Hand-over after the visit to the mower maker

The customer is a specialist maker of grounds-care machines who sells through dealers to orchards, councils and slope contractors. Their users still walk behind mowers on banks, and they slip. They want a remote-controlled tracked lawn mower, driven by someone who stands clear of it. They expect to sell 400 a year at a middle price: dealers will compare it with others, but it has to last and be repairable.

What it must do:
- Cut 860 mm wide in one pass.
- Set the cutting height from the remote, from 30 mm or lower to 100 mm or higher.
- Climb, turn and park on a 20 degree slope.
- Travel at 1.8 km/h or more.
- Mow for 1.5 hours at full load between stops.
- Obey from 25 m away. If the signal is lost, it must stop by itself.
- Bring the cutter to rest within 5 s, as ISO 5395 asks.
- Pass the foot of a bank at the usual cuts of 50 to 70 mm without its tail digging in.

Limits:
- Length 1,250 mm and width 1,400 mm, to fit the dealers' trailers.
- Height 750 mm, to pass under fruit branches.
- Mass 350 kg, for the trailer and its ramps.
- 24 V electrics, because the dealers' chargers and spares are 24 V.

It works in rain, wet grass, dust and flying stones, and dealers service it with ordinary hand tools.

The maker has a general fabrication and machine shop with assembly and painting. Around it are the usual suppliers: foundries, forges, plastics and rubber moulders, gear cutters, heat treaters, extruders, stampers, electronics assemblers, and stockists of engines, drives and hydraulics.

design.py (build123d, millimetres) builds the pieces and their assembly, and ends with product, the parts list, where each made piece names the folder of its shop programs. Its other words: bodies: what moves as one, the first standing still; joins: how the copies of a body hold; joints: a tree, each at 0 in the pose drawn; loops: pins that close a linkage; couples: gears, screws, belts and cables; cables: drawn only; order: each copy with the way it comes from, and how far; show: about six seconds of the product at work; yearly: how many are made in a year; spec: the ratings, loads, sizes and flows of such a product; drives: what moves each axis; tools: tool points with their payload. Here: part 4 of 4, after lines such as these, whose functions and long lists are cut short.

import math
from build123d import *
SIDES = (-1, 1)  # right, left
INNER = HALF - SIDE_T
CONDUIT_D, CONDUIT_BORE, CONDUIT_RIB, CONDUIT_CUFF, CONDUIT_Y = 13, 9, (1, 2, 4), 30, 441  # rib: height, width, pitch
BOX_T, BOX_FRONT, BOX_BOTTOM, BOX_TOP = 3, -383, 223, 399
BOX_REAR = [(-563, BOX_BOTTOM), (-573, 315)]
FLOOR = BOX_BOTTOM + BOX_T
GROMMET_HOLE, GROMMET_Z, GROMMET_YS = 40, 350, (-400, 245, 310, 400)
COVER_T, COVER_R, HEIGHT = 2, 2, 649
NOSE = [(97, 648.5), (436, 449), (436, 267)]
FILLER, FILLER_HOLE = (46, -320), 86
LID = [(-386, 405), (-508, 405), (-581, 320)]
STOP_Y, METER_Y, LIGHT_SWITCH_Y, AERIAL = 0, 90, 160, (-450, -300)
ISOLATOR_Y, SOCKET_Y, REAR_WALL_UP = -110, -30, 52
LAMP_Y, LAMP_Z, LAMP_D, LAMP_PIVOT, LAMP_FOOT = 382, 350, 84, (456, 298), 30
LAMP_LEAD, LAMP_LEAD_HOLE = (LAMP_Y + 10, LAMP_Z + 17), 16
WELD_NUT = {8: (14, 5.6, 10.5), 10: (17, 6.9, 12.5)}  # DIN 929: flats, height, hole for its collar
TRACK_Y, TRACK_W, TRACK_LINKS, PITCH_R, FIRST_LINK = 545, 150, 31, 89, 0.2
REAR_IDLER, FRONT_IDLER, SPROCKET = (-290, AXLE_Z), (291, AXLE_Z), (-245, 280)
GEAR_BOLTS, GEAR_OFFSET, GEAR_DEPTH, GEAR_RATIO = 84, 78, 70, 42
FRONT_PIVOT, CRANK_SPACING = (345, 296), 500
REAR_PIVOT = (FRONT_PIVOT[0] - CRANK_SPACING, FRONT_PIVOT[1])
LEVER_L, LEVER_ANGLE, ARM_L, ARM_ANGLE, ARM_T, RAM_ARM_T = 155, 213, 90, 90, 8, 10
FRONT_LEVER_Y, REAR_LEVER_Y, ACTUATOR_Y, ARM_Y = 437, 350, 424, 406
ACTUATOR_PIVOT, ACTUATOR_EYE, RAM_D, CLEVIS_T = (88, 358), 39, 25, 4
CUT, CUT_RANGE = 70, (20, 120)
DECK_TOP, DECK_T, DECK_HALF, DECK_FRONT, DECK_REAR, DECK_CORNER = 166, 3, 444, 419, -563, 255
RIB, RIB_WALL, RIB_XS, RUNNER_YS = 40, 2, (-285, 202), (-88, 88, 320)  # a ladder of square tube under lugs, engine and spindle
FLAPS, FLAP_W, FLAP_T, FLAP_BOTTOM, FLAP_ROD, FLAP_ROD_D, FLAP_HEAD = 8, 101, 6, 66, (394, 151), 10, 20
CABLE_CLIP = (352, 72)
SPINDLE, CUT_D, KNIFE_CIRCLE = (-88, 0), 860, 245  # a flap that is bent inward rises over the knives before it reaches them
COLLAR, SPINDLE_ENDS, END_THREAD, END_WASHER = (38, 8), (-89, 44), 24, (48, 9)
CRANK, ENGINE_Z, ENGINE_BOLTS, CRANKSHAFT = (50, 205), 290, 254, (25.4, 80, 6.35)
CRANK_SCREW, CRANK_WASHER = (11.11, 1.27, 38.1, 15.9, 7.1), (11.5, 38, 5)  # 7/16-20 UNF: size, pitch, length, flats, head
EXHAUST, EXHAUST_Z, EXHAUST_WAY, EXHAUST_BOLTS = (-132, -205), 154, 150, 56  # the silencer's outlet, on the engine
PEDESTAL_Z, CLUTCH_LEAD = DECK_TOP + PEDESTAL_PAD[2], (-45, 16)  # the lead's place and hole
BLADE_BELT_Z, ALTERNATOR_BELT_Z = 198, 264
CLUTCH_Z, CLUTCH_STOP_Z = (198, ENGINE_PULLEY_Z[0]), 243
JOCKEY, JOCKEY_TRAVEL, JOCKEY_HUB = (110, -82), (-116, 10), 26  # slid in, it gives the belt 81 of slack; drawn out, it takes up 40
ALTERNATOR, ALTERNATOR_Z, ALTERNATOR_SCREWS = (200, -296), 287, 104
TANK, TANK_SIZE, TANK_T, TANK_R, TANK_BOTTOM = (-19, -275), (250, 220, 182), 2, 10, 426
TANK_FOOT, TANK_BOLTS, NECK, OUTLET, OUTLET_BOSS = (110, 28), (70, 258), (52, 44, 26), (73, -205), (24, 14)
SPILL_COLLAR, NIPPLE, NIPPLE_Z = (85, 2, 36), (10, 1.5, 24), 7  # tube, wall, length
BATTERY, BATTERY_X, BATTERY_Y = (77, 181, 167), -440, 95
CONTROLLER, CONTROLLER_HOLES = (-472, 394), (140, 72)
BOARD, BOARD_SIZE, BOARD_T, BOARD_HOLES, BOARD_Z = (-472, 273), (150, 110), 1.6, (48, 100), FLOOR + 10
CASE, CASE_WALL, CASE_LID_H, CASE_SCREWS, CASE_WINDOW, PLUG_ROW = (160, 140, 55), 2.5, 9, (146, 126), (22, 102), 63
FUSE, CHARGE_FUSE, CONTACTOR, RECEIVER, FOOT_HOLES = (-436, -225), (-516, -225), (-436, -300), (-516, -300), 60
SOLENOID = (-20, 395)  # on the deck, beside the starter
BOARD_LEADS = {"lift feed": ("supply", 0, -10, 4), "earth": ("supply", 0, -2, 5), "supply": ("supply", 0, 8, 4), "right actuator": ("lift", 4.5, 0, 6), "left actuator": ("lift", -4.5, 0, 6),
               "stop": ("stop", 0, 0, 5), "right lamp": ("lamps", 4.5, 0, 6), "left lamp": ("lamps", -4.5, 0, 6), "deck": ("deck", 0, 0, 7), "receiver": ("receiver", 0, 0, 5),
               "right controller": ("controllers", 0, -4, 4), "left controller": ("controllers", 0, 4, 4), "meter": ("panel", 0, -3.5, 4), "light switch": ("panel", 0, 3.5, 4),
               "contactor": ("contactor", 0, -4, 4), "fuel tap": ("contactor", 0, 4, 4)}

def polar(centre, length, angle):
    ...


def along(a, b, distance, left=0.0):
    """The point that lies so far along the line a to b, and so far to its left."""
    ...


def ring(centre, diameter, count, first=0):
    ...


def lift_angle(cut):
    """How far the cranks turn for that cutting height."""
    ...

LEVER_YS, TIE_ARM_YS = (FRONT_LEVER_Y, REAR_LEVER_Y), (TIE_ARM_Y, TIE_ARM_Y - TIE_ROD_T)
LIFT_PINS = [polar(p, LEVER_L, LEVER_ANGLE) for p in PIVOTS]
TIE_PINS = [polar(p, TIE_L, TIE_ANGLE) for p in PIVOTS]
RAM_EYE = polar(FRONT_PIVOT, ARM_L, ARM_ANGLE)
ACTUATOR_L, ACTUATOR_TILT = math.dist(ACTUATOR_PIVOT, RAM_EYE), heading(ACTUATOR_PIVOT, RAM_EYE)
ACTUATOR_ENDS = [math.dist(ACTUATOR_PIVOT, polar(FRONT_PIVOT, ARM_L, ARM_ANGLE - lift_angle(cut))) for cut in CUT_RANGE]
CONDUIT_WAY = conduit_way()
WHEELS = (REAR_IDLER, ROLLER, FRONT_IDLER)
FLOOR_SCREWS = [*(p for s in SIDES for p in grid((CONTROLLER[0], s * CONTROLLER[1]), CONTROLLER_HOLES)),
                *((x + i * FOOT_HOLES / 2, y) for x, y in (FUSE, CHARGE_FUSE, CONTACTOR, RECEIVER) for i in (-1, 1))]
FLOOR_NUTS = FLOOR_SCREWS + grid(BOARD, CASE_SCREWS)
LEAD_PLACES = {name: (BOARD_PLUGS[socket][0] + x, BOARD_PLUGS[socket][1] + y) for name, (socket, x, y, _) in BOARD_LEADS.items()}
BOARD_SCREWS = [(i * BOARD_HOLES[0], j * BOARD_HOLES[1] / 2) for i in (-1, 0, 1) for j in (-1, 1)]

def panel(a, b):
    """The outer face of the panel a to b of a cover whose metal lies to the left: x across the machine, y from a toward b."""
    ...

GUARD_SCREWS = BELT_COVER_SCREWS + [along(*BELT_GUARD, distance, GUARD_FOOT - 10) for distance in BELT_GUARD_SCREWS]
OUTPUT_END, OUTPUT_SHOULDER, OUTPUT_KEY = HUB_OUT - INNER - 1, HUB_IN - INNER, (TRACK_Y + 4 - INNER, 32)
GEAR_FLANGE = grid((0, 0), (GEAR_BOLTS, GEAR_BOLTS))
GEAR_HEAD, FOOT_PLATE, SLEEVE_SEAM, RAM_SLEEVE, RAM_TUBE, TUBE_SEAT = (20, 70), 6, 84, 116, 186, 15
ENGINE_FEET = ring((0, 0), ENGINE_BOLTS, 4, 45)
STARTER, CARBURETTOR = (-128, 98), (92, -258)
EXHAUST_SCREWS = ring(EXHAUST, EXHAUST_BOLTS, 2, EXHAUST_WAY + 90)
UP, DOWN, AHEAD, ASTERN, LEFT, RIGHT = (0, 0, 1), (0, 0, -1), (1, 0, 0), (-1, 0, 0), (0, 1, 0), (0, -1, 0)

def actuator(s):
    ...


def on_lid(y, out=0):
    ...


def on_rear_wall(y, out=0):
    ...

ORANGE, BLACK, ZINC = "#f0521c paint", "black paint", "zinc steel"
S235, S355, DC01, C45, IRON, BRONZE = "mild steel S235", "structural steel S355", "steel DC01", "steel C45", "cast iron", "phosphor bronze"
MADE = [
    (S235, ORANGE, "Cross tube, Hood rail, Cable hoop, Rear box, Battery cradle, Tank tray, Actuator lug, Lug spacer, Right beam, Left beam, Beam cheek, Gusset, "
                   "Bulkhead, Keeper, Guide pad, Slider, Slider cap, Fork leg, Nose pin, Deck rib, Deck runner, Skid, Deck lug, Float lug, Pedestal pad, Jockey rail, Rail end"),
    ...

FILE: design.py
# Screws in tapped holes that have no lock washer or lock nut are set with thread-locker, which is not listed
STANDARD = {
    "ISO4017 M6x12": "Tank screw, Cover screw, Guard screw", "ISO4017 M6x16": "Nose screw, Clip screw", "ISO4017 M6x20": "Flap screw", "ISO4017 M8x16": "Bracket screw",
    "ISO4017 M8x20": "Gearbox screw, Stand screw, Alternator screw, Exhaust screw", "ISO4017 M8x25": "Tie screw", "ISO4017 M10x20": "Disc screw, Pedestal screw",
    "ISO4017 M10x25": "Set screw, Axle screw, Engine screw", "ISO4017 M10x30": "Housing screw", "ISO4017 M10x50": "Clutch stop", "ISO4017 M12x45": "Jockey screw", "ISO4017 M12x70": "Tension screw",
    "ISO4762 M3x8": "Board screw", "ISO4762 M5x10": "Floor screw", "ISO4762 M5x16": "Solenoid screw", "ISO4762 M5x60": "Case screw", "ISO4762 M6x10": "Strap screw", "ISO4762 M6x45": "Lamp screw",
    "ISO4762 M8x16": "Cap screw", "ISO10642 M8x30": "Shaft screw", "ISO10642 M12x30": "End screw", "ROD M8x100": "Draw rod",
    "ISO4032 M6": "Aerial nut", "ISO4032 M10": "Set nut", "ISO4035 M12": "Tension nut",
    "ISO7040 M5": "Solenoid nut", "ISO7040 M6": "Flap nut, Clip nut, Lamp nut", "ISO7040 M8": "Bracket nut, Tie nut, Draw nut", "ISO7040 M10": "Housing nut", "ISO7040 M16": "Knife nut",
    "ISO7089 M6": "Cover washer", "ISO7089 M8": "Gearbox washer, Stand washer, Tie washer", "ISO7089 M10": "Set washer, Flap rod washer", "ISO7089 M12": "Jockey washer",
    "CLINCH M5": "Floor nut", "CLINCH M6": "Nose nut, Tank nut, Guard nut",
    "ISO2338 4x24": "Rod pin", "DIN6799 8": "Pin clip", "DIN6799 12": "Lift pin clip",
}
GEAR_MOTOR = "brushless gear motor 24 V 800 W with Hall sensors, 4 N m spring brake and 42:1 offset gearbox"
LINEAR_ACTUATOR = f"linear actuator 24 V 1500 N, 75 stroke, self-locking lead screw, adjustable end switches set to {min(ACTUATOR_ENDS):.0f} and {max(ACTUATOR_ENDS):.0f} between the pins"
PETROL_ENGINE = "four-stroke petrol motor, 420 cc engine of 11 kW with vertical shaft, governor, automatic choke, fuel pump, 24 V starter, silencer and spark arrester"
BLADE_CLUTCH = "electromagnetic PTO clutch with spring brake, 24 V 50 W, 110 N m, brake 16 N m, bore 25.4, SPB 140 pulley"
JOCKEY_WHEEL = "idler pulley SPB 112 with sealed ball bearing, bore 12"
BOARD_CASE = "sealed case 160 x 140 x 55, IP65, with gasketed lid"
DYNAMO = "alternator 28 V 50 A with regulator and SPA 71 pulley"
WORK_LAMP = "LED work lamp 24 V 18 W, 84 round"


def thread(d, pitch, point, z0, z1, male=False):
    return {"male": male, "d": d, "pitch": pitch, "from": [*point, z0], "to": [*point, z1]}


def unit(name, material, finish, grams, *threads, **more):
    return {"bought": name, "material": material, "finish": finish, "grams": grams, **({"threads": list(threads)} if threads else {}), **more}


AXIS = (0, 0)
BARREL = thread(22, 1, AXIS, 0, -14, True)
UNITS = {
    "Track": unit("rubber track belt 150 x 60 x 31 with steel cords and drive bars", "rubber NR", "black rubber", 8500),
    "Gearbox case": unit(GEAR_MOTOR, "aluminium A380", BLACK, 3400, *(thread(8, 1.25, p, 0, -16) for p in GEAR_FLANGE)),
    "Gearbox shaft": unit(GEAR_MOTOR, "alloy steel 42CrMo4", "steel", 1900, thread(8, 1.25, AXIS, OUTPUT_END, OUTPUT_END - 22)),
    "Motor stator": unit(GEAR_MOTOR, "aluminium 6063-T6", "#b02318 paint", 3000),
    "Motor rotor": unit(GEAR_MOTOR, C45, "steel", 1600),
    "Motor brake": unit(GEAR_MOTOR, S235, BLACK, 1100),
    "Right actuator": unit(LINEAR_ACTUATOR, "aluminium A380", BLACK, 1110),
    "Left actuator": unit(LINEAR_ACTUATOR, "aluminium A380", BLACK, 1110),
    "Actuator foot": unit(LINEAR_ACTUATOR, "aluminium A380", "aluminium", 90),
    "Actuator cap": unit(LINEAR_ACTUATOR, "aluminium A380", "aluminium", 30),
    "Actuator tube": unit(LINEAR_ACTUATOR, "aluminium 6063-T6", "aluminium", 150),
    "Actuator wiper": unit(LINEAR_ACTUATOR, "PA6", "black plastic", 10),
    "Actuator ram": unit(LINEAR_ACTUATOR, "stainless steel 304", "stainless steel 304", 350),
    "Engine block": unit(PETROL_ENGINE, "aluminium A380", "aluminium", 15500, *(thread(10, 1.5, p, 0, 22) for p in ENGINE_FEET)),
    "Engine shroud": unit(PETROL_ENGINE, "PA6-GF30", "black plastic", 1300),
    "Engine starter": unit(PETROL_ENGINE, S235, BLACK, 1700),
    "Engine silencer": unit(PETROL_ENGINE, "stainless steel 430", "dark grey paint", 1800, *(thread(8, 1.25, p, EXHAUST_Z, EXHAUST_Z - 16) for p in EXHAUST_SCREWS)),
    "Engine air cleaner": unit(PETROL_ENGINE, "PA6-GF30", "black plastic", 1200),
    "Crankshaft": unit(PETROL_ENGINE, "alloy steel 42CrMo4", "steel", 8500, thread(*CRANK_SCREW[:2], AXIS, -CRANKSHAFT[1], END_THREAD - CRANKSHAFT[1])),
    "Alternator": unit(DYNAMO, "aluminium A380", BLACK, 3200, *(thread(8, 1.25, p, 0, 18) for p in ring(AXIS, ALTERNATOR_SCREWS, 2, -45))),
    "Alternator rotor": unit(DYNAMO, C45, ZINC, 2200),
    "Clutch field": unit(BLADE_CLUTCH, S235, ZINC, 1900),
    "Clutch rotor": unit(BLADE_CLUTCH, S235, ZINC, 1400),
    "Clutch pulley": unit(BLADE_CLUTCH, S235, ZINC, 1700),
    "Jockey hub": unit(JOCKEY_WHEEL, "bearing steel 100Cr6", "steel", 110),
    "Jockey pulley": unit(JOCKEY_WHEEL, DC01, ZINC, 450),
    "Exhaust gasket": unit("exhaust gasket, graphite on steel, bore 24", S235, "dark grey paint", 10),
    "Blade belt": unit("wedge belt XPB 1250", "rubber CR", "black rubber", 230),
    "Alternator belt": unit("wedge belt XPA 1332", "rubber CR", "black rubber", 140),
    "Wheel bearing inner": unit("ball bearing 6204-2RS, 20 x 47 x 14", "bearing steel 100Cr6", "steel", 30),
    "Wheel bearing outer": unit("ball bearing 6204-2RS, 20 x 47 x 14", "bearing steel 100Cr6", "steel", 76),
    "Spindle bearing inner": unit("ball bearing 6206-2RS C3, 30 x 62 x 16", "bearing steel 100Cr6", "steel", 60),
    "Spindle bearing outer": unit("ball bearing 6206-2RS C3, 30 x 62 x 16", "bearing steel 100Cr6", "steel", 140),
    "Knife screw": unit("countersunk socket screw ISO 10642 M16 x 40, 10.9", "bolt steel 23MnB4", "blackened steel", 75, thread(16, 2, AXIS, -10, -40, True)),
    "Crank screw": unit("hexagon screw 7/16-20 UNF x 1 1/2, grade 8", "bolt steel 23MnB4", ZINC, 40, thread(*CRANK_SCREW[:2], AXIS, 0, -CRANK_SCREW[2], True)),
    "Disc washer": unit("wedge lock washer pair M10", C45, ZINC, 2),
    "Engine washer": unit("wedge lock washer pair M10", C45, ZINC, 2),
    "Pedestal washer": unit("wedge lock washer pair M10", C45, ZINC, 2),
    "Crank lock washer": unit("wedge lock washer pair 7/16", C45, ZINC, 3),
    "Stand nut": unit("weld nut DIN 929 M8", "cold-heading steel C10C", ORANGE, 6, thread(8, 1.25, AXIS, 0, WELD_NUT[8][1])),
    "Clutch stop nut": unit("weld nut DIN 929 M10", "cold-heading steel C10C", BLACK, 10, thread(10, 1.5, AXIS, 0, WELD_NUT[10][1])),
    "Shim": unit("shim washer DIN 988 20 x 28 x 1.5", S235, ZINC, 3.5),
    "Dust shield": unit("dust shield 58 for a 20 axle", DC01, ZINC, 10),
    "Axle washer": unit("large washer ISO 7093 M10", S235, ZINC, 12),
    "Circlip": unit("circlip DIN 471 20 x 1.2", "spring steel", "blackened steel", 1.3),
    "Spring clip": unit("R-clip DIN 11024, 2.4 wire", "spring steel", ZINC, 3, flexible=True),
    "Sprocket key": unit("parallel key DIN 6885 A 8 x 7 x 32", C45, "steel", 13),
    "Disc key": unit("parallel key DIN 6885 AB 8 x 7 x 20", C45, "steel", 8),
    "Pulley key": unit("parallel key DIN 6885 A 8 x 7 x 28", C45, "steel", 12),
    "Crank key": unit("square key 6.35 x 6.35 x 60", C45, "steel", 19),
    "Cable clip": unit("P-clip 7 x 12", "stainless steel 304", "stainless steel 304", 5),
    "Fuel cap": unit("vented fuel cap M52 x 2 with NBR seal", "zinc", "chrome", 120, thread(NECK[0], 2, AXIS, 0, -10)),
    "Fuel tap": unit("solenoid fuel tap M12, 24 V 7 W, shut without current, with sealing washer and strainer", "zinc", "zinc", 180, thread(12, 1.75, AXIS, 0, -12, True)),
    "Lamp": unit(WORK_LAMP, "aluminium A380", BLACK, 170),
    "Lamp reflector": unit(WORK_LAMP, "PC", "white plastic", 30),
    "Lamp lens": unit(WORK_LAMP, "PC", "clear", 20),
    "Battery": unit("sealed lead battery 12 V 20 Ah", "ABS", "dark grey plastic", 6200),
    "Motor controller": unit("brushless motor controller 24 V 70 A peak, with brake output", "aluminium 6063-T6", "aluminium", 750),
    "Battery pad": unit("self-adhesive EPDM sponge pad 70 x 40 x 8", "foam", "black rubber", 4),
    "Lid seal": unit("self-adhesive EPDM sponge seal 12 x 6", "foam", "black rubber", 10),
    "Board case": unit(BOARD_CASE, "PC", "light grey plastic", 200, *(thread(3, 0.5, p, BOARD_Z - FLOOR, BOARD_Z - FLOOR - 8) for p in BOARD_SCREWS)),
    "Case lid": unit(BOARD_CASE, "PC", "light grey plastic", 70),
    "Power grommet": unit("split cable grommet strip 102 x 22, nine leads", "rubber EPDM", "black rubber", 20),
    "Signal grommet": unit("split cable grommet strip 102 x 22, seven leads", "rubber EPDM", "black rubber", 20),
    "Conduit": unit("corrugated conduit 13 x 9", "PA6", "black plastic", 12, flexible=True),
    "Conduit clip": unit("crossed conduit clip 5 / 13", "PA6", "black plastic", 1, flexible=True),
    "Main fuse": unit("fuse 125 A, slow, in its holder", "PBT-GF30", "#c0281e plastic", 70),
    "Charge fuse": unit("fuse 60 A in its holder", "PBT-GF30", "#c0281e plastic", 70),
    "Contactor": unit("contactor 150 A, coil 24 V 6 W", "PBT-GF30", "black plastic", 350),
    "Starter solenoid": unit("starter solenoid 24 V 150 A", S235, "brass", 200),
    "Receiver": unit("waterproof radio receiver 2.4 GHz, 6 channels, 5 V, with fail-safe", "ABS", "blue plastic", 25),
    "Aerial": unit("aerial 2.4 GHz with bulkhead stud", "TPE", "black plastic", 15, thread(6, 1, AXIS, 0, -10, True)),
    "Grommet": unit("cable grommet 35 for a 40 hole", "rubber EPDM", "black rubber", 5),
    "Lamp grommet": unit("cable grommet 11 for a 16 hole", "rubber EPDM", "black rubber", 1),
    "Clutch grommet": unit("cable grommet 11 for a 16 hole in 5 plate", "rubber EPDM", "black rubber", 1),
    "Stop button": unit("emergency stop switch 22 mm, latching, normally closed, 24 V 6 A", "PA6", "red plastic", 60, BARREL),
    "Voltmeter": unit("panel voltmeter 22 mm, 5 to 60 V", "PC", "black plastic", 20, BARREL),
    "Light switch": unit("latching push switch 22 mm, 24 V 5 A", "stainless steel 304", "stainless steel 304", 35, BARREL),
    "Charging socket": unit("charging socket 22 mm, 28 V 10 A, with fuse and cap", "PA6", "black plastic", 30, BARREL),
    "Isolator": unit("battery isolator switch 24 V 200 A with key", "PA6-GF30", "red plastic", 150, thread(22, 1, AXIS, 0, 14, True)),
    "Panel nut": unit("panel nut M22 x 1", "brass C360", "nickel", 6, thread(22, 1, AXIS, 0, 4)),
    "Deck buffer": unit("self-adhesive solid rubber pad 60 x 30 x 5, 70 Shore A", "rubber EPDM", "black rubber", 11),
}


def names(text, *numbers):
    """Those copies of each piece in the list."""
    return [f"{name}-{k}" for name in text.split(", ") for k in numbers or (1,)]


def upto(count, first=1):
    return range(first, first + count)


def put(copies, way=None, travel=0):
    return {"put": copies, "from": way, "travel": travel} if way else {"put": copies}


def carry(copies, *moves):
    return {"put": copies, "path": moves}


def group(name, steps, way, travel):
    return [{"group": name, "steps": steps}, put(["@" + name], way, travel)]


def hinge(name, on, point, axis, **more):
    return {"name": name, "type": "hinge", "on": on, "moves": name, "at": point, "axis": axis, **more}


def side_point(point, y):
    return point[0], y, point[1]


HANDS = list(zip((1, 2), SIDES, ("right", "left")))
WHEEL_COPIES = ["Idler-1", "Road roller-1", "Idler-2", "Idler-3", "Road roller-2", "Idler-4"]
WHEEL_NAMES = [f"{hand} {name}" for _, _, hand in HANDS for name in ("rear idler", "road roller", "front idler")]
GEAR_PARTS, ACTUATOR_PARTS = "Gearbox case, Gearbox shaft, Motor stator, Motor rotor, Motor brake", "Actuator foot, Actuator cap, Actuator tube, Actuator wiper"
ENGINE_PARTS = "Engine block, Engine shroud, Engine starter, Engine silencer, Engine air cleaner"

bodies = {
    "frame": [],
    "lift": names("Crank tube") + names("Pivot bush, Lift lever, Tie arm, Actuator arm, Tie pin, Ram pin", 1, 2) + names("Pin clip", 1, 2, 7, 8),
    "rear crank": names("Crank tube", 2) + names("Pivot bush, Lift lever, Tie arm, Tie pin, Pin clip", 3, 4),
    "deck": names(f"Deck, Skid, Flap rod, Rear flap, Flap strip, Cable clip, Clip screw, Clip nut, Spindle housing, Engine pedestal, Pedestal end, {ENGINE_PARTS}, Exhaust gasket, Stack flange, "
                  "Exhaust stack, Clutch field, Clutch stop, Clutch stop nut, Clutch grommet, Jockey rail, Rail end, Jockey block, Draw rod, Draw nut, Jockey hub, Jockey washer, Jockey screw, "
                  "Blade belt, Alternator belt, Belt cover, Belt guard, Alternator stand, Stand end, Alternator, Starter solenoid")
    + names("Deck rib, Deck lug, Float lug, Lug bush, Pedestal pad, Flap rod washer, Spring clip, Spindle bearing outer, Alternator screw, Exhaust screw, "
            "Solenoid nut, Solenoid screw", 1, 2)
    + names("Deck runner", *upto(len(RUNNER_YS))) + names("Front flap", *upto(FLAPS)) + names("Guard nut, Guard screw", *upto(len(GUARD_SCREWS)))
    + names("Lift pin, Lift pin clip, Flap screw, Flap nut, Housing screw, Housing nut, Pedestal screw, Pedestal washer, Engine washer, Engine screw, Stand washer, Stand screw, Stand nut", *upto(4)),
    "cutter": names("Spindle, Spindle sleeve, Disc key, Pulley key, Disc hub, Spindle pulley, Cutting disc") + names("Disc washer, Disc screw", *upto(4))
    + names("Spindle bearing inner, End washer, End screw, Knife bush, Knife screw, Knife nut", 1, 2),
    "crankshaft": names("Crankshaft, Crank key, Engine pulley, Clutch rotor, Clutch pulley, Crank washer, Crank lock washer, Crank screw"),
    "jockey": names("Jockey pulley"),
    "alternator": names("Alternator rotor"),
}
LIFT_RANGE = [lift_angle(cut) for cut in CUT_RANGE]
joints = [
    hinge("lift", "frame", side_point(FRONT_PIVOT, 0), LEFT, range=LIFT_RANGE),
    hinge("rear crank", "frame", side_point(REAR_PIVOT, 0), LEFT),
    hinge("deck", "lift", side_point(LIFT_PINS[0], -FRONT_LEVER_Y), LEFT),
    hinge("cutter", "deck", (*SPINDLE, DECK_TOP), DOWN),
    hinge("crankshaft", "deck", (*CRANK, ENGINE_Z), DOWN),
    hinge("jockey", "deck", (*JOCKEY, BLADE_BELT_Z), DOWN),
    hinge("alternator", "deck", (*ALTERNATOR, ALTERNATOR_Z), DOWN),
]
loops = [{"between": ["deck", "rear crank"], "at": side_point(LIFT_PINS[1], -REAR_LEVER_Y), "axis": LEFT}]
couples = [{"follows": "crankshaft", "drive": "cutter", "between": ["Clutch pulley-1", "Spindle pulley-1"], "belt": "Blade belt-1"},
           {"follows": "jockey", "drive": "cutter", "between": ["Jockey pulley-1", "Spindle pulley-1"], "belt": "Blade belt-1"},
           {"follows": "alternator", "drive": "crankshaft", "between": ["Alternator rotor-1", "Engine pulley-1"], "belt": "Alternator belt-1"}]
# The engine gives 25 N m at 3300 rpm and 28 at most; the belt reduces 224 : 140 at 95 %.
# Without current the clutch lets go and its brake gives 25 N m at the spindle, which stops the cutter's 0.48 kg m2 in 4.1 s (ISO 5395 allows 5).
drives = [{"joint": "cutter", "by": ["Engine block-1", "Crankshaft-1"], "rated": 38, "peak": 42, "speed": 12300, "brake": True}]
for k, s, hand in HANDS:
    bodies |= {f"{hand} track": names("Gearbox shaft, Sprocket key, Sprocket hub, Sprocket, Hub cap, Shaft washer, Shaft screw", k) + names("Cap screw", 2 * k - 1, 2 * k),
               f"{hand} rotor": names("Motor rotor", k), f"{hand} tie rod": names("Tie rod, Tie link", k) + names("Tie washer, Tie screw, Tie nut", 2 * k - 1, 2 * k),
               f"{hand} knife": names("Knife", k),
               f"{hand} actuator": [f"{hand.title()} actuator-1", *names(ACTUATOR_PARTS, k)], f"{hand} ram": names("Actuator ram", k)}
    tilt = polar(AXIS, 1, ACTUATOR_TILT)
    joints += [hinge(f"{hand} track", "frame", side_point(SPROCKET, s * TRACK_Y), LEFT),
               hinge(f"{hand} rotor", "frame", side_point(polar(SPROCKET, GEAR_OFFSET, 90), s * (INNER - GEAR_DEPTH)), LEFT),
               hinge(f"{hand} tie rod", "lift", side_point(TIE_PINS[0], s * (TIE_ARM_YS[0] + ARM_T)), LEFT),
               hinge(f"{hand} knife", "cutter", (SPINDLE[0], s * KNIFE_CIRCLE, CUT), UP),
               hinge(f"{hand} actuator", "frame", side_point(ACTUATOR_PIVOT, s * ACTUATOR_Y), LEFT),
               {"name": f"{hand} ram", "type": "slide", "on": f"{hand} actuator", "moves": f"{hand} ram", "at": side_point(along(ACTUATOR_PIVOT, RAM_EYE, RAM_TUBE), s * ACTUATOR_Y),
                "axis": side_point(tilt, 0)}]
    loops += [{"between": [f"{hand} tie rod", "rear crank"], "at": side_point(TIE_PINS[1], s * (TIE_ARM_YS[1] + ARM_T)), "axis": LEFT},
              {"between": [f"{hand} ram", "lift"], "at": side_point(RAM_EYE, s * ACTUATOR_Y), "axis": LEFT}]
    couples.append({"follows": f"{hand} rotor", "drive": f"{hand} track", "ratio": -GEAR_RATIO, "between": names("Motor rotor, Gearbox shaft", k), "unit": True})
    # 800 W at 3000 rpm is 2.55 N m, through 42 : 1 at 85 %; eight teeth of 60 at 71 rpm make 2 km/h.
    drives.append({"joint": f"{hand} track", "by": names("Motor stator, Motor rotor", k), "rated": 90, "peak": 180, "speed": 425, "brake": True})
# Two actuators of 1500 N at 8 mm/s, on arms of 90 that lean 25 degrees at most, less the friction of the pins.
drives.append({"joint": "lift", "by": ["Right actuator-1", "Actuator ram-1"], "rated": 225, "peak": 270, "speed": 5, "brake": True})
for i, (copy, name) in enumerate(zip(WHEEL_COPIES, WHEEL_NAMES)):
    k, s, hand = HANDS[i // 3]
    bodies[name] = [copy, *names("Wheel bearing outer", 2 * i + 1, 2 * i + 2)]
    joints.append(hinge(name, "frame", side_point(WHEELS[i % 3], s * TRACK_Y), LEFT))
    couples.append({"follows": name, "drive": f"{hand} track", "between": [copy, f"Sprocket-{k}"], "belt": f"Track-{k}"})

# The welds are MAG fillets; the two legs of a fork are butted, weld nuts are projection-welded, and tank and tailpipe are TIG-welded.
welds = [("Battery cradle-1", "Rear box-1"), ("Tank tray-1", "Side plate-1"), ("Tank tray-1", "Cross tube-2"), ("Tank top-1", "Tank bottom-1"),
         ("Filler neck-1", "Tank top-1"), ("Outlet boss-1", "Tank bottom-1"), ("Spill collar-1", "Tank top-1"), ("Drain nipple-1", "Spill collar-1"), ("Exhaust stack-1", "Stack flange-1"),
         ("Pedestal end-1", "Engine pedestal-1"), ("Clutch stop nut-1", "Pedestal end-1"), ("Stand end-1", "Alternator stand-1"), ("Rail end-1", "Jockey rail-1"),
         *(("Deck-1", c) for c in names("Deck lug, Float lug, Deck rib, Pedestal pad", 1, 2) + names("Deck runner", 1, 2, 3) + names("Skid, Jockey rail, Rail end") + names("Stand nut", *upto(4))),
         *((runner, rib) for runner in names("Deck runner", 1, 2, 3) for rib in names("Deck rib", 1, 2))]
presses = [*((nut, "Nose-1") for nut in names("Nose nut", *upto(6))), *((c, "Rear box-1") for c in names("Floor nut", *upto(len(FLOOR_NUTS)))),
           *((c, "Tank tray-1") for c in names("Tank nut", *upto(4))), *((c, "Deck-1") for c in names("Guard nut", *upto(len(GUARD_SCREWS)))),
           *zip(names("Lug bush", 1, 2), names("Deck lug", 1, 2)), ("Spindle bearing outer-2", "Spindle housing-1")]
for k, s, hand in HANDS:
    side, beam, cheek, tube, pair = f"Side plate-{k}", f"{hand.title()} beam-1", f"Beam cheek-{k}", f"Crank tube-{k}", (2 * k - 1, 2 * k)
    welds += [(side, c) for c in [*names("Cross tube", 1, 2, 3), *names("Rear box, Hood rail"), f"Actuator lug-{3 * k - 2}", beam, *names("Gusset, Cable hoop, Nose pin", *pair)]]
    welds += [(c, beam) for c in [cheek, *names("Bulkhead, Keeper", k), *names("Gusset", *pair)]] + [(c, cheek) for c in names("Bulkhead, Keeper", k)]
    welds += [names(two, k) for two in ("Slider cap, Slider", "Sprocket, Sprocket hub")] + [(c, f"Slider-{k}") for c in names("Fork leg", *pair)]
    welds += [names("Fork leg", *pair), *((c, f"Lug spacer-{k}") for c in names("Actuator lug", *pair))]
    welds += [(f"Guide pad-{e}", plate) for e, plate in zip(pair, (beam, cheek)[::-s])]
    welds += [(c, tube) for c in names("Lift lever, Tie arm", *pair)] + [(f"Actuator arm-{k}", "Crank tube-1")] + [(f"Tank end-{k}", c) for c in names("Tank top, Tank bottom")]
    presses += [names("Rod pin, Pivot rod", k)] + [(c, tube) for c in names("Pivot bush", *pair)]
    presses += [(c, f"{hand.title()} actuator-1") for c in names("Actuator foot, Actuator cap, Actuator tube", k)]
    presses += [names(two, k) for two in ("Actuator wiper, Actuator tube", "Lamp reflector, Lamp", "Lamp lens, Lamp reflector")]
    presses += [(f"Spindle bearing inner-{k}", "Spindle-1")]
presses += [(c, copy) for i, copy in enumerate(WHEEL_COPIES) for c in names("Wheel bearing outer", 2 * i + 1, 2 * i + 2)]
joins = [[*pair, "weld"] for pair in welds] + [[*pair, "press"] for pair in presses] + [[c, "Rear box-1", "snap"] for c in names("Grommet", *upto(len(GROMMET_YS)))]
joins += [[c, "Nose-1", "snap"] for c in names("Lamp grommet", 1, 2)] + [[c, "Case lid-1", "snap"] for c in names("Power grommet, Signal grommet")]
joins += [["Clutch grommet-1", "Pedestal end-1", "snap"], ["Lid seal-1", "Rear lid-1", "glue"], *([*names("Battery pad, Battery strap", k), "glue"] for k in (1, 2))]
joins += [[buffer, "Rear box-1", "glue"] for buffer in names("Deck buffer", 1, 2)]
joins += [[battery, "Rear box-1", "rests"] for battery in names("Battery", 1, 2)]  # in the cradle's pockets, and the straps squeeze their pads on them by a third
joins += [[f"Conduit clip-{k}", held, "clamp"] for k in upto(4) for held in (f"Cable hoop-{k}", f"Conduit-{(k + 1) // 2}")]
joins += [[f"Circlip-{k}", f"Pivot rod-{(k + 1) // 2}", "snap"] for k in upto(4)] + [[clip, "Flap rod-1", "clamp"] for clip in names("Spring clip", 1, 2)]


def outward(s):
    return 0, s, 0


def beam_steps(k, s, hand):
    """Beam and cheek, like the legs of a fork, are welded on a gauge of their gap."""
    steps = [put([f"{hand.title()} beam-1"]), put(names("Beam cheek", k), DOWN, 100), put(names("Guide pad", 2 * k - 1, 2 * k), DOWN, 100),
             put(names("Bulkhead", k), DOWN, 100), put(names("Keeper", k), DOWN, 100)]
    return group(f"{hand} beam", steps, outward(s), 200) + [put(names("Gusset", 2 * k - 1, 2 * k), outward(s), 200)]


def wheel_steps(i):
    ends = (2 * i + 1, 2 * i + 2)
    steps = [put([WHEEL_COPIES[i]]), put(names("Wheel bearing inner, Wheel bearing outer", ends[0]), RIGHT, 40), put(names("Axle", i + 1), LEFT, 100),
             put(names("Wheel bearing inner, Wheel bearing outer", ends[1]), LEFT, 60), *(put(names(part, e), outward(s), 40) for e, s in zip(ends, SIDES) for part in ("Dust shield", "Axle spacer"))]
    return group(WHEEL_NAMES[i], steps, DOWN, 200) + [put(names(part, e), outward(s), 40) for e, s in zip(ends, SIDES) for part in ("Axle washer", "Axle screw")]


def running_gear_steps(k, s, hand):
    out, pair, four = outward(s), (2 * k - 1, 2 * k), upto(4, 4 * k - 3)
    return [*group(f"{hand} fork", [put(names("Slider", k)), put(names("Slider cap", k), ASTERN, 30), *(put(names("Fork leg", e), AHEAD, 50) for e in pair)], AHEAD, 200),
            *group(f"{hand} tensioner", [put(names("Tension screw", k)), put(names("Tension nut", k), AHEAD, 70)], ASTERN, 60),
            *(step for e, way in zip(pair, SIDES) for step in [put(names("Set washer", e), outward(way), 30),
                                                                 *group(f"set screw {e}", [put(names("Set screw", e)), put(names("Set nut", e), outward(-way), 30)], outward(way), 30)]),
            *(step for i in upto(3, 3 * k - 3) for step in wheel_steps(i)),
            carry(names(GEAR_PARTS, k), (0, -s * 140, 0), (0, 0, -400)), put(names("Gearbox washer", *four), out, 200), put(names("Gearbox screw", *four), out, 200),
            carry([f"{hand.title()} actuator-1", *names(ACTUATOR_PARTS + ", Actuator ram", k)], (40, 0, 0), (0, 0, -450)), put(names("Actuator pin", k), out, 200),
            put(names("Pin clip", k + 4), UP, 300)]


def sprocket_steps(k, s, hand):
    out, pair = outward(s), (2 * k - 1, 2 * k)
    return [put(names("Sprocket key", k), UP, 400), *group(f"{hand} sprocket", [put(names("Sprocket hub", k)), put(names("Sprocket", k), outward(-s), 40)], out, 120),
            put(names("Hub cap", k), out, 60), put(names("Cap screw", *pair), out, 60), put(names("Shaft washer", k), out, 60), put(names("Shaft screw", k), out, 60)]


def crank_steps(k):
    parts = ["Tie arm", "Actuator arm", "Lift lever"] if k == 1 else ["Lift lever", "Tie arm"]
    ends = list(zip((2 * k - 1, 2 * k), SIDES))
    steps = [put(names("Crank tube", k)), *(put(names(part, e), outward(s), 130) for part in parts + ["Pivot bush"] for e, s in ends)]
    return group(f"crank {k}", steps, UP, 450) + [put(names("Lift pin", e), outward(s if k == 1 else -s), 40) for e, s in ends] + [put(names("Lift pin clip", 2 * k - 1, 2 * k), AHEAD, 30)]


def tie_rod_steps(k, s, hand):
    pair = (2 * k - 1, 2 * k)
    steps = [put(names("Tie rod", k)), put(names("Tie link", k), outward(-s), 20), put(names("Tie washer", *pair), outward(-s), 20), put(names("Tie screw", *pair), outward(-s), 40),
             put(names("Tie nut", *pair), outward(s), 30)]
    return group(f"{hand} tie rod", steps, UP, 300)


FOUR, GUARD_NUMBERS = upto(4), upto(len(GUARD_SCREWS))
spindle_steps = [put(names("Spindle housing")), put(names("Spindle bearing inner, Spindle bearing outer", 2), UP, 60),
                 *group("spindle shaft", [put(names("Spindle")), put(names("Spindle bearing inner, Spindle bearing outer"), UP, 120), put(names("Spindle sleeve"), UP, 120)], DOWN, 130),
                 put(names("Disc key, Pulley key"), AHEAD, 80)]
disc_steps = [put(names("Cutting disc")), put(names("Knife", 1, 2), DOWN, 40), put(names("Knife bush", 1, 2), DOWN, 40), put(names("Knife screw", 1, 2), DOWN, 60),
              put(names("Knife nut", 1, 2), UP, 40)]
pedestal_steps = [put(names("Engine pedestal")), *group("pedestal end", [put(names("Pedestal end")), put(names("Clutch stop nut"), RIGHT, 20)], LEFT, 30), put(names("Clutch grommet"), LEFT, 20)]
engine_steps = [put(names(ENGINE_PARTS + ", Crankshaft")), *group("pedestal", pedestal_steps, DOWN, 130), put(names("Engine washer", *FOUR), DOWN, 130),
                put(names("Engine screw", *FOUR), DOWN, 140), carry(names("Crank key"), (20, 0, 0), (0, 0, -120)), put(names("Engine pulley"), DOWN, 120),
                put(names("Clutch field, Clutch rotor, Clutch pulley"), DOWN, 100), *(put(names(part), DOWN, 70) for part in ("Crank washer", "Crank lock washer", "Crank screw"))]
alternator_steps = [put(names("Alternator, Alternator rotor")), *group("stand", [put(names("Alternator stand")), put(names("Stand end"), RIGHT, 20)], DOWN, 80),
                    put(names("Alternator screw", 1, 2), DOWN, 150)]
jockey_steps = [*group("jockey block", [put(names("Jockey block")), put(names("Draw rod"), RIGHT, 20)], LEFT, 230), put(names("Draw nut"), RIGHT, 50),
                *(put(names(parts), UP, 60) for parts in ("Jockey hub, Jockey pulley", "Jockey washer", "Jockey screw"))]
deck_steps = [
    put(names("Deck")), put(names("Deck rib", 1, 2), DOWN, 120), put(names("Deck runner", 1, 2, 3), DOWN, 120), put(names("Skid"), DOWN, 30), put(names("Stand nut", *FOUR), DOWN, 120),
    put(names("Deck lug, Float lug, Pedestal pad", 1, 2) + names("Jockey rail"), UP, 50), put(names("Rail end"), UP, 50), put(names("Guard nut", *GUARD_NUMBERS), DOWN, 120),
    *(put(names("Lug bush", k), outward(s), 130) for k, s, _ in HANDS),
    put(names("Front flap", 1, 3, 5, 7), DOWN, 120), put(names("Front flap", 2, 4, 6, 8), DOWN, 120), put(names("Flap rod"), RIGHT, 920),
    *(put(names("Flap rod washer", k), outward(s), 30) for k, s, _ in HANDS), put(names("Spring clip", 1, 2), (1, 0, 1), 50),
    put(names("Rear flap"), ASTERN, 30), put(names("Flap strip"), ASTERN, 30), put(names("Flap screw", *FOUR), ASTERN, 40), put(names("Flap nut", *FOUR), AHEAD, 30),
    put(names("Starter solenoid"), UP, 60), put(names("Solenoid screw", 1, 2), UP, 80), put(names("Solenoid nut", 1, 2), DOWN, 120),
    *group("spindle", spindle_steps, UP, 120), put(names("Housing screw", *FOUR), UP, 70), put(names("Housing nut", *FOUR), DOWN, 120),
    put(names("Spindle pulley"), UP, 60), put(names("End washer", 2), UP, 30), put(names("End screw", 2), UP, 50), *jockey_steps,
    *group("alternator", alternator_steps, UP, 100), put(names("Stand washer", *FOUR), UP, 260), put(names("Stand screw", *FOUR), UP, 260),
    *group("engine", engine_steps, UP, 250), put(names("Pedestal washer", *FOUR), UP, 400), put(names("Pedestal screw", *FOUR), UP, 400),
    # Both belts pass under the crank screw. The upper one goes first, over the clutch and with the stand slid in; then the stop goes into the clutch's fork.
    # The blade belt drops on with the jockey slid in, and the draw nut tensions it.
    {"put": names("Alternator belt"), "in_place": "wound"}, put(names("Clutch stop"), LEFT, 60), {"put": names("Blade belt"), "in_place": "wound"},
    put(names("Belt cover"), ASTERN, 400), put(names("Belt guard"), AHEAD, 220), put(names("Guard screw", *GUARD_NUMBERS), UP, 70),
    put(names("Cable clip"), UP, 30), put(names("Clip screw"), UP, 40), put(names("Clip nut"), DOWN, 120),
    put(names("Disc hub"), DOWN, 70), put(names("End washer"), DOWN, 30), put(names("End screw"), DOWN, 50),
    *group("disc", disc_steps, DOWN, 80), put(names("Disc washer", *FOUR), DOWN, 30), put(names("Disc screw", *FOUR), DOWN, 50),
    *crank_steps(1), *crank_steps(2),
    *(step for hand in HANDS for step in tie_rod_steps(*hand)), *(put(names("Tie pin", k, k + 2), outward(-s), 30) for k, s, _ in HANDS), put(names("Pin clip", *FOUR), AHEAD, 20),
]
tank_steps = [put(names("Tank bottom")), put(names("Outlet boss"), DOWN, 30),
              *group("tank top", [put(names("Tank top")), put(names("Filler neck"), UP, 30), *group("collar", [put(names("Spill collar")), put(names("Drain nipple"), ASTERN, 20)], UP, 50)], UP, 50),
              *(put(names("Tank end", k), outward(s), 30) for k, s, _ in HANDS), put(names("Fuel tap"), DOWN, 30), put(names("Fuel cap"), UP, 30)]
nose_steps = [put(names("Nose")), *(put(names("Nose nut", *upto(3, 3 * k - 2)), outward(-s), 20) for k, s, _ in HANDS), put(names("Lamp bracket, Lamp grommet", 1, 2), AHEAD, 30),
              put(names("Bracket screw", 1, 2), AHEAD, 50), put(names("Bracket nut", 1, 2), ASTERN, 40),
              *(step for k, s, _ in HANDS for step in (put(names("Lamp, Lamp reflector, Lamp lens", k), AHEAD, 50), put(names("Lamp screw", k), outward(s), 80),
                                                       put(names("Lamp nut", k), outward(-s), 30)))]
LID_OUT, WALL_OUT = panel(*LID[1:]).z_dir, panel(*BOX_REAR[::-1]).z_dir
lid_steps = [put(names("Rear lid")), put(names("Lid seal"), DOWN, 30), put(names("Stop button, Voltmeter, Light switch"), tuple(LID_OUT), 60), put(names("Panel nut", 1, 2, 3), tuple(-LID_OUT), 60),
             put(names("Aerial"), UP, 30), put(names("Aerial nut"), DOWN, 30)]
order = [
    put(names("Rear box")), put(names("Floor nut", *upto(len(FLOOR_NUTS))), DOWN, 30), put(names("Battery cradle"), UP, 200),
    put(names("Side plate"), RIGHT, 50), put(names("Cross tube", 1, 2, 3) + names("Hood rail"), UP, 300), put(names("Side plate", 2), LEFT, 50),
    *group("tray", [put(names("Tank tray")), put(names("Tank nut", *FOUR), DOWN, 30)], DOWN, 300), put(names("Cable hoop", *FOUR), DOWN, 350), put(names("Nose pin", *FOUR), UP, 200),
    put(names("Actuator lug", 1, 4), DOWN, 250), put(names("Lug spacer", 1, 2), DOWN, 250), put(names("Actuator lug", 2, 3), DOWN, 250),
    *(step for hand in HANDS for step in beam_steps(*hand)),
    *(step for hand in HANDS for step in running_gear_steps(*hand)),
    put(names("Deck buffer", 1, 2), DOWN, 30), *group("deck", deck_steps, DOWN, 600), put(names("Shim", *upto(4, 5)), DOWN, 40),
    *(step for k in (1, 2) for step in group(f"pivot rod {k}", [put(names("Pivot rod", k)), put(names("Rod pin", k), AHEAD, 30)], LEFT, 1100)),
    *(put(names(part, k, k + 2), outward(s), 200) for k, s, _ in HANDS for part in ("Shim", "Circlip")),
    *(put(names("Ram pin", k), outward(s), 200) for k, s, _ in HANDS), put(names("Pin clip", 7, 8), AHEAD, 150),
    put(names("Conduit clip", *FOUR), UP, 8), {"put": names("Conduit", 1, 2), "in_place": "threaded"},
    *(step for hand in HANDS for step in sprocket_steps(*hand)),
    {"put": names("Track", 1, 2), "in_place": "wound"},  # endless: with the fork 40 back they have 78 of slack, and their guide lugs pass the idlers
    put(names("Grommet", *upto(len(GROMMET_YS))), AHEAD, 20), put(names("Charging socket"), tuple(WALL_OUT), 50), put(names("Panel nut", 4), tuple(-WALL_OUT), 40),
    put(names("Isolator"), tuple(-WALL_OUT), 45), put(names("Panel nut", 5), tuple(WALL_OUT), 50),
    put(names("Motor controller", 1, 2) + names("Main fuse, Charge fuse, Contactor, Receiver, Board case"), UP, 250), put(names("Floor screw", *upto(len(FLOOR_SCREWS))), UP, 250),
    put(names("Control board"), UP, 250), put(names("Board screw", *upto(6)), UP, 250),
    *group("case lid", [put(names("Case lid")), put(names("Power grommet, Signal grommet"), UP, 20)], UP, 250), put(names("Case screw", *FOUR), UP, 250), put(names("Battery", 1, 2), UP, 250),
    *(step for k in (1, 2) for step in ({"group": f"strap {k}", "steps": [put(names("Battery strap", k)), put(names("Battery pad", k), DOWN, 180)]},
                                        carry([f"@strap {k}"], (-6, 0, 0), (0, 0, 250)))), put(names("Strap screw", 1, 2), UP, 250),
    {"group": "tank", "steps": tank_steps}, carry(["@tank"], (-20, 0, 0), (0, 0, 300)), put(names("Tank screw", *FOUR), UP, 260),
    *group("nose", nose_steps, tuple(panel(NOSE[1], NOSE[0]).z_dir), 400), *group("lid", lid_steps, UP, 300),
    put(names("Exhaust gasket"), UP, 250), {"group": "tailpipe", "steps": [put(names("Stack flange")), put(names("Exhaust stack"), UP, 20)]},
    carry(["@tailpipe"], (0, 0, 20), (-240, 0, 0), (0, 0, 250)), put(names("Exhaust screw", 1, 2), UP, 250), put(names("Top cover"), UP, 300),
    *(put(names("Cover washer", *upto(3, 3 * k - 2), *upto(4, 4 * k + 3)), outward(s), 200) for k, s, _ in HANDS),
    *(put(names("Nose screw", *upto(3, 3 * k - 2)) + names("Cover screw", *upto(4, 4 * k - 3)), outward(s), 200) for k, s, _ in HANDS),
]


# Supply rails
#   24 V battery: two 12 V 20 Ah batteries in series. The alternator (28 V, 50 A, through the 60 A fuse) and the charging socket feed them ahead of the isolator,
#     so that the key kills the whole machine, and the alternator never loses its battery.
#   24 V bus: through the 125 A fuse and the 200 A isolator; it feeds the starter's solenoid, the contactor and the board.
#   24 V drive: from the contactor, 35 A a side at rated torque and 70 A for seconds; and through J1.5 and a 15 A fuse to the lift's relays.
#   24 V control: from the bus to J1.1, fused at 10 A and clamped at 48 V. 5 V: the board's regulator, 0.5 A, for the processor and the receiver.
# What each part hangs on
#   Track motors: their controllers, by 3 x 4 mm2; Hall sensors and 24 V brakes: the same controllers, by a seven-core lead. Commands: J7.
#   Lift actuators, 4 A each, with their own end switches: the 30 A relays K1 and K2 with a 33 V suppressor, J2. Lamps, 0.75 A each: K3, J4.
#   Deck, J5: the solenoid's coil on K4; the ignition, earthed by K5 at rest; the blade clutch, 2 A, on K7, which the processor drops while the starter runs.
#   Contactor coil and fuel tap: K6, J9. Receiver: J6. Light switch and voltmeter: J8. No two of the board's plugs are alike.
#   Stop button: J3. It feeds contactor, fuel tap, clutch, starter and every relay's coil but the lamps', so that it cuts tracks, lift and fuel, sets all brakes and stops the engine.
# Cables are tied to the hoops, to the deck and beside each grommet, and each lamp's lead has a plug behind the nose; ties, lugs, hose clips and plugs are left out
def lead(d, colour, start, leaving, *way, arriving):
    """A cable that leaves one terminal and arrives at another in those directions; points are on the frame unless they name a body."""
    points = [[p[0], p[1:]] if isinstance(p[0], str) else ["frame", p] for p in (start, *way)]
    return {"d": d, "finish": f"{colour} rubber", "through": [[*points[0], leaving], *points[1:-1], [*points[-1], arriving]]}


def from_board(name, colour, *way, arriving):
    """A lead from its plug on the board, up through the case's grommet."""
    x, y = BOARD[0] + LEAD_PLACES[name][0], BOARD[1] + LEAD_PLACES[name][1]
    return lead(BOARD_LEADS[name][3], colour, (x, y, BOARD_Z + BOARD_T + 0.2), UP, *((x, y, FLOOR + CASE[2] + z) for z in (-14, -5, 4)), *way, arriving=arriving)


def terminal(s, column, row):
    return CONTROLLER[0] + 40 * column, s * (CONTROLLER[1] + 20 * row), FLOOR + 52


def post(s, end):
    return BATTERY_X - BATTERY[0] / 2 + 18, s * BATTERY_Y + end * (BATTERY[1] / 2 - 12), FLOOR + BATTERY[2] - 8


def through(k, y, z):
    return [(BOX_FRONT + x, GROMMET_YS[k] + y, GROMMET_Z + z) for x in (-10, 8)]


def behind(place, depth, x=0):
    return tuple((place * Pos(x, 0, -depth)).position)


def on_deck(*points):
    return [("deck", *p) for p in points]


def lane(x, z, *ys):
    """Across the rear box, behind the batteries."""
    return [(x, y, z) for y in ys]

def deck_loop(k, y, z):
    """From the third grommet down to the deck, slack over the whole lift; k counts the cables from the inside of the loop."""
    return [*through(2, y, z), (-352 + 9 * k, 285 + 2 * k, 338 + z), (-350 + 9 * k, 205, 322), (-348 + 9 * k, 150, 272),
            *on_deck((-325 + 9 * k, 175, 205), (-305 + 9 * k, 240, 174), (-250 + 6 * k, 305 - 7 * k, 171), (-190 + 4 * k, 362 - 9 * k, 171))]


FUSE_IN, FUSE_OUT = ((FUSE[0] + x, FUSE[1], FLOOR + 34) for x in (16, -16))
CHARGE_OUT, CHARGE_IN = ((CHARGE_FUSE[0] + x, CHARGE_FUSE[1], FLOOR + 34) for x in (16, -16))
CONTACTOR_IN, CONTACTOR_OUT = ((CONTACTOR[0] + x, CONTACTOR[1], FLOOR + 72) for x in (12, -12))
SOLENOID_IN, SOLENOID_OUT = (("deck", SOLENOID[0], SOLENOID[1] + y, DECK_TOP + 54) for y in (12, -12))
SOLENOID_PLUG = ("deck", SOLENOID[0] - 27, SOLENOID[1], DECK_TOP + 26)
TAP_Z = TANK_BOTTOM - OUTLET_BOSS[1]
ISOLATOR_IN, BUS = (behind(on_rear_wall(ISOLATOR_Y, -BOX_T), 46, x) for x in (-14, 14))
WALL_IN = tuple(-WALL_OUT)
cables = [
    lead(8, "red", post(-1, 1), LEFT, post(1, -1), arriving=LEFT),
    lead(8, "red", post(-1, -1), ASTERN, (-484, -182, 385), (-492, -208, 383), (-472, -229, 373), (-432, -228, 338), (-420, -225, 295), FUSE_IN, arriving=DOWN),
    lead(8, "red", FUSE_OUT, UP, (-460, -219, 290), (-482, -190, 296), (-486, -150, 284), ISOLATOR_IN, arriving=tuple(WALL_OUT)),
    lead(8, "red", BUS, WALL_IN, (-494, -104, 292), (-489, -150, 318), (-468, -245, 338), (-430, -290, 332), CONTACTOR_IN, arriving=DOWN),
    lead(6, "red", CONTACTOR_OUT, UP, (-462, -318, 332), (-500, -358, 322), terminal(-1, -1, -1), arriving=DOWN),
    lead(6, "red", CONTACTOR_OUT, UP, (-474, -284, 334), *lane(-524, 322, -200, -50, 200), (-520, 320, 326), (-513, 366, 312), terminal(1, -1, -1), arriving=DOWN),
    lead(6, "black", post(1, 1), ASTERN, (-490, 186, 385), (-500, 250, 380), (-506, 370, 355), (-512, 410, 312), terminal(1, -1, 1), arriving=DOWN),
    lead(6, "black", post(1, 1), ASTERN, (-488, 162, 384), *lane(-494, 368, 100, 0, -100, -200), (-506, -360, 352), (-512, -410, 312), terminal(-1, -1, 1), arriving=DOWN),
    lead(7, "red", CHARGE_OUT, UP, (-492, -236, 290), (-462, -250, 304), (-430, -238, 292), FUSE_IN, arriving=DOWN),
    lead(4, "red", behind(on_rear_wall(SOCKET_Y), 26), WALL_IN, (-521, -42, 277), (-515, -90, 298), (-505, -185, 304), (-500, -219, 284), CHARGE_OUT, arriving=DOWN),
    lead(4, "black", behind(on_rear_wall(SOCKET_Y), 26), WALL_IN, (-515, -14, 274), (-491, 80, 278), (-489, 140, 335), (-483, 165, 376), post(1, 1), arriving=AHEAD),
    from_board("supply", "red", (-422, 238, 308), (-470, 205, 304), *lane(-499, 294, 150, 0), (-500, -76, 281), BUS, arriving=tuple(WALL_OUT)),
    from_board("earth", "black", (-420, 230, 318), (-470, 208, 350), (-484, 186, 376), post(1, 1), arriving=AHEAD),
    from_board("lift feed", "red", (-420, 222, 300), (-470, 197, 296), *lane(-491, 305, 150, -50), (-480, -190, 312), (-456, -275, 320), CONTACTOR_OUT, arriving=DOWN),
    from_board("contactor", "black", (-528, 285, 310), *lane(-512, 306, 200, 0, -150), (-490, -250, 284), (-466, -255, 272), (-442, -256, 270), (CONTACTOR[0], CONTACTOR[1] + 29, FLOOR + 44), arriving=RIGHT),
    from_board("stop", "black", (-422, 268, 314), (-478, 220, 322), (-494, 110, 318), (-492, 25, 322), behind(on_lid(STOP_Y), 36), arriving=tuple(LID_OUT)),
    from_board("meter", "black", (-525, 268, 312), (-504, 190, 316), (-500, 108, 328), behind(on_lid(METER_Y), 36), arriving=tuple(LID_OUT)),
    from_board("light switch", "black", (-524, 276, 318), (-503, 215, 326), (-502, 174, 332), behind(on_lid(LIGHT_SWITCH_Y), 32), arriving=tuple(LID_OUT)),
    from_board("receiver", "grey", (-539, 226, 304), *lane(-552, 308, 180, 0, -200), (-538, -280, 290), (RECEIVER[0] - 10, RECEIVER[1], FLOOR + 18), arriving=DOWN),
    lead(3, "black", (RECEIVER[0] + 10, RECEIVER[1], FLOOR + 18), UP, (-496, -306, 300), (-462, -304, 352), (*AERIAL, LID[0][1] - 10), arriving=UP),
    from_board("left controller", "grey", (-536, 280, 322), (-525, 325, 336), (-480, 364, 314), terminal(1, 0, -1), arriving=DOWN),
    from_board("right controller", "grey", (-540, 250, 312), *lane(-543, 318, 190, 0, -200), (-520, -320, 314), (-478, -366, 308), terminal(-1, 0, -1), arriving=DOWN),
    from_board("fuel tap", "black", (-525, 304, 312), (-470, 270, 350), (-425, 248, 360), *through(1, 0, 11), (-350, 225, 380), *lane(-348, 392, 150, 0, -100), (-310, -160, 390), (-240, -168, 388), (-150, -178, 385),
               (0, -205, 374), (OUTLET[0] - 20, OUTLET[1], TAP_Z - 40), arriving=AHEAD),
    # To the deck: starter, earth, the alternator's lead, and the loom, which branches at the solenoid to clutch and ignition
    lead(8, "red", BUS, WALL_IN, (-500, -88, 290), (-492, -62, 322), *lane(-491, 350, -10, 60), (-490, 170, 348), (-462, 275, 352), (-425, 314, 357), *deck_loop(0, 6, 7),
         *on_deck((-125, 400, 185), (-82, 410, 238), (-50, 409, 258), (-26, 407, 244)), SOLENOID_IN, arriving=DOWN),
    lead(8, "black", post(1, 1), ASTERN, (-486, 190, 382), (-474, 250, 368), (-432, 296, 359), *deck_loop(3, -7, 7),
         *on_deck((-130, 346, 180), (-60, 348, 215), (-14, 356, 268), (*polar(CRANK, 144, 105), ENGINE_Z + 14)), arriving=(0.4, -0.6, 0.7)),
    lead(7, "black", CHARGE_IN, UP, (-533, -208, 298), *lane(-533, 312, -150, 0, 180), (-500, 262, 334), (-430, 300, 343), *deck_loop(2, -7, -6),
         *on_deck((-120, 352, 170), (0, 350, 170), (130, 350, 170), (215, 344, 170), (275, 300, 170.5), (320, 215, 170.5), (351, 99, 171), (*CABLE_CLIP, 171), (353, 45, 171), (376, -45, 170.5), (390, -150, 170.5),
                  (354, -215, 170.5), (303, -226, 180), (268, -205, 222), (252, -190, 290), (222, -192, 332), (ALTERNATOR[0] + 6, ALTERNATOR[1] + 68, ALTERNATOR_Z + 50)), arriving=RIGHT),
    from_board("deck", "black", (-411, 312, 310), (-408, 315, 332), *deck_loop(1, 6, -6), *on_deck((-125, 385, 176), (-80, 395, 190)), SOLENOID_PLUG, arriving=AHEAD),
    # On the deck
    lead(8, "red", SOLENOID_OUT, UP, *on_deck((-31, 373, 252), (-62, 350, 290), (CRANK[0] + STARTER[0] - 8, CRANK[1] + STARTER[1] + 19, ENGINE_Z + 39)), arriving=(-0.4, -0.6, 0.7)),
    lead(4, "black", SOLENOID_PLUG, ASTERN, *on_deck((-62, 388, 196), (-58, 368, 204), (-20, 364, 232), (2, 355, 242), *((CRANK[0] + CLUTCH_LEAD[0], CRANK[1] + y, CLUTCH_STOP_Z) for y in (128, 70))), arriving=RIGHT),
    lead(4, "black", SOLENOID_PLUG, ASTERN, *on_deck((-64, 390, 204), (-62, 362, 242), (-36, 344, 300), (-16, 334, 332), (*polar(CRANK, 126, 115), ENGINE_Z + 48)), arriving=(*polar(AXIS, -1, 115), 0)),
    lead(7, "black", ("deck", ALTERNATOR[0] - 6, ALTERNATOR[1] + 68, ALTERNATOR_Z + 50), LEFT, *on_deck((190, -180, 322), (170, -60, 296), (130, 30, 300), (*polar(CRANK, 144, -65), ENGINE_Z + 14)),
         arriving=(*polar(AXIS, -1, -65), 0)),
    # Fuel hose, NBR, from the tap to the carburettor; and the spill hose, which ends behind the deck's right corner
    lead(9, "black", (OUTLET[0] + 26, OUTLET[1], TAP_Z - 12), AHEAD, (150, -203, 400), (210, -186, 392),
         *on_deck((226, -142, 364), (186, -120, 352), (150, -103, 353), (CRANK[0] + CARBURETTOR[0], CRANK[1] + CARBURETTOR[1] - 20, ENGINE_Z + 64)), arriving=LEFT),
    lead(13, "black", (FILLER[0] - SPILL_COLLAR[0] / 2 - NIPPLE[2] + 3, FILLER[1], TANK_BOTTOM + TANK_SIZE[2] + NIPPLE_Z), ASTERN, (-80, -320, 615), (-140, -322, 615), (-205, -350, 590),
         (-300, -415, 500), (-352, -436, 420), (-362, -438, 320), (-362, -438, 215), arriving=DOWN),
]
for k, s, hand in HANDS:
    grommet, motor_box = 0 if s < 0 else 3, (SPROCKET[0] - 22, s * (INNER - GEAR_DEPTH - 50), SPROCKET[1] + GEAR_OFFSET + 62)
    gear_head = tuple((actuator(s) * Pos(26, -s * 12, 38)).position)
    lamp_way = ([(-414, 281, 315), (-414, 262, 342), *through(1, 6, 0), (-352, 236, 360), *lane(-356, 378, 170, 100, -100, -280), (-345, -370, 405), (-305, -418, 428)] if s < 0 else
                [(-420, 305, 312), (-425, 370, 350), *through(3, -6, 8), (-340, 412, 392), (-305, 432, 425)])
    lift_way = ([(-412, 256, 314), (-412, 244, 338), *through(1, -6, -2), (-359, 220, 352), *lane(-364, 364, 160, 100, -100, -270), (-345, -355, 412), (-300, -400, 432)] if s < 0 else
                [(-428, 275, 312), (-440, 330, 338), (-420, 395, 357), *through(3, 6, 8), (-340, 404, 398), (-300, 412, 426)])
    conduit = [side_point(p, s * CONDUIT_Y) for p in (polar(CONDUIT_WAY[0], CONDUIT_CUFF, 180), *CONDUIT_WAY, polar(CONDUIT_WAY[-1], CONDUIT_CUFF, 0))]
    cables += [
        lead(10, "black", terminal(s, 1, 1), UP, (-424, s * 410, 322), *through(grommet, s * 6, -7), (-340, s * 392, 356), (-318, s * 350, 402), motor_box, arriving=AHEAD),
        lead(5, "grey", terminal(s, 1, -1), UP, (-422, s * 384, 326), *through(grommet, -s * 7, -6), (-345, s * 372, 358), (-318, s * 326, 404),
             (motor_box[0], motor_box[1] - s * 14, motor_box[2]), arriving=AHEAD),
        from_board(f"{hand} actuator", "black", *lift_way, (-245, s * 416, 432), (-205, s * 416, 417), (-178, s * 416, 403), (-130, s * 416, 395), (13, s * 416, 386),
                   (f"{hand} actuator", *gear_head), arriving=AHEAD),
        from_board(f"{hand} lamp", "black", *lamp_way, (-245, s * 436, 434), (-205, s * 437, 417), (-178, s * 437, 402), (-130, s * 438, 387), (-40, s * 441, 374), *conduit,
                   (315, s * 439, 421), (360, s * 425, 414), (398, s * 396, 385), (LAMP_PIVOT[0] - 15, s * LAMP_LEAD[0], LAMP_LEAD[1]), arriving=AHEAD),
    ]

product = {
    "name": "Radio-controlled tracked lawn mower, 860 mm cut",
    "yearly": 400,
    "pieces": {**{name: {"folder": name.lower().replace(" ", "_"), "material": material, "finish": finish} for material, finish, text in MADE for name in text.split(", ")},
               **{name: {"bought": standard} for standard, text in STANDARD.items() for name in text.split(", ")}, **UNITS},
    "bodies": bodies,
    "joins": joins,
    "joints": joints,
    "loops": loops,
    "couples": couples,
    "drives": drives,
    "tools": [{"on": "Knife-1", "at": (SPINDLE[0], -CUT_D / 2, CUT), "payload_kg": 0}],
    "cables": cables,
    "order": order,
    "show": [{"move": {"lift": LIFT_RANGE[1]}, "seconds": 1}, {"light": True, "seconds": 0.3}, {"move": {"lift": LIFT_RANGE[0], "cutter": 540}, "seconds": 1.5},
             {"move": {"right track": 360, "left track": 360, "cutter": 1980}, "seconds": 2.5, "steady": True},
             {"move": {"right track": 540, "left track": 180, "cutter": 2700, "lift": 0}, "seconds": 1.2}],
    "spec": {"size": [1080, 2 * TRACK_Y + TRACK_W, HEIGHT], "grams": 277000, "volts": 24},
}
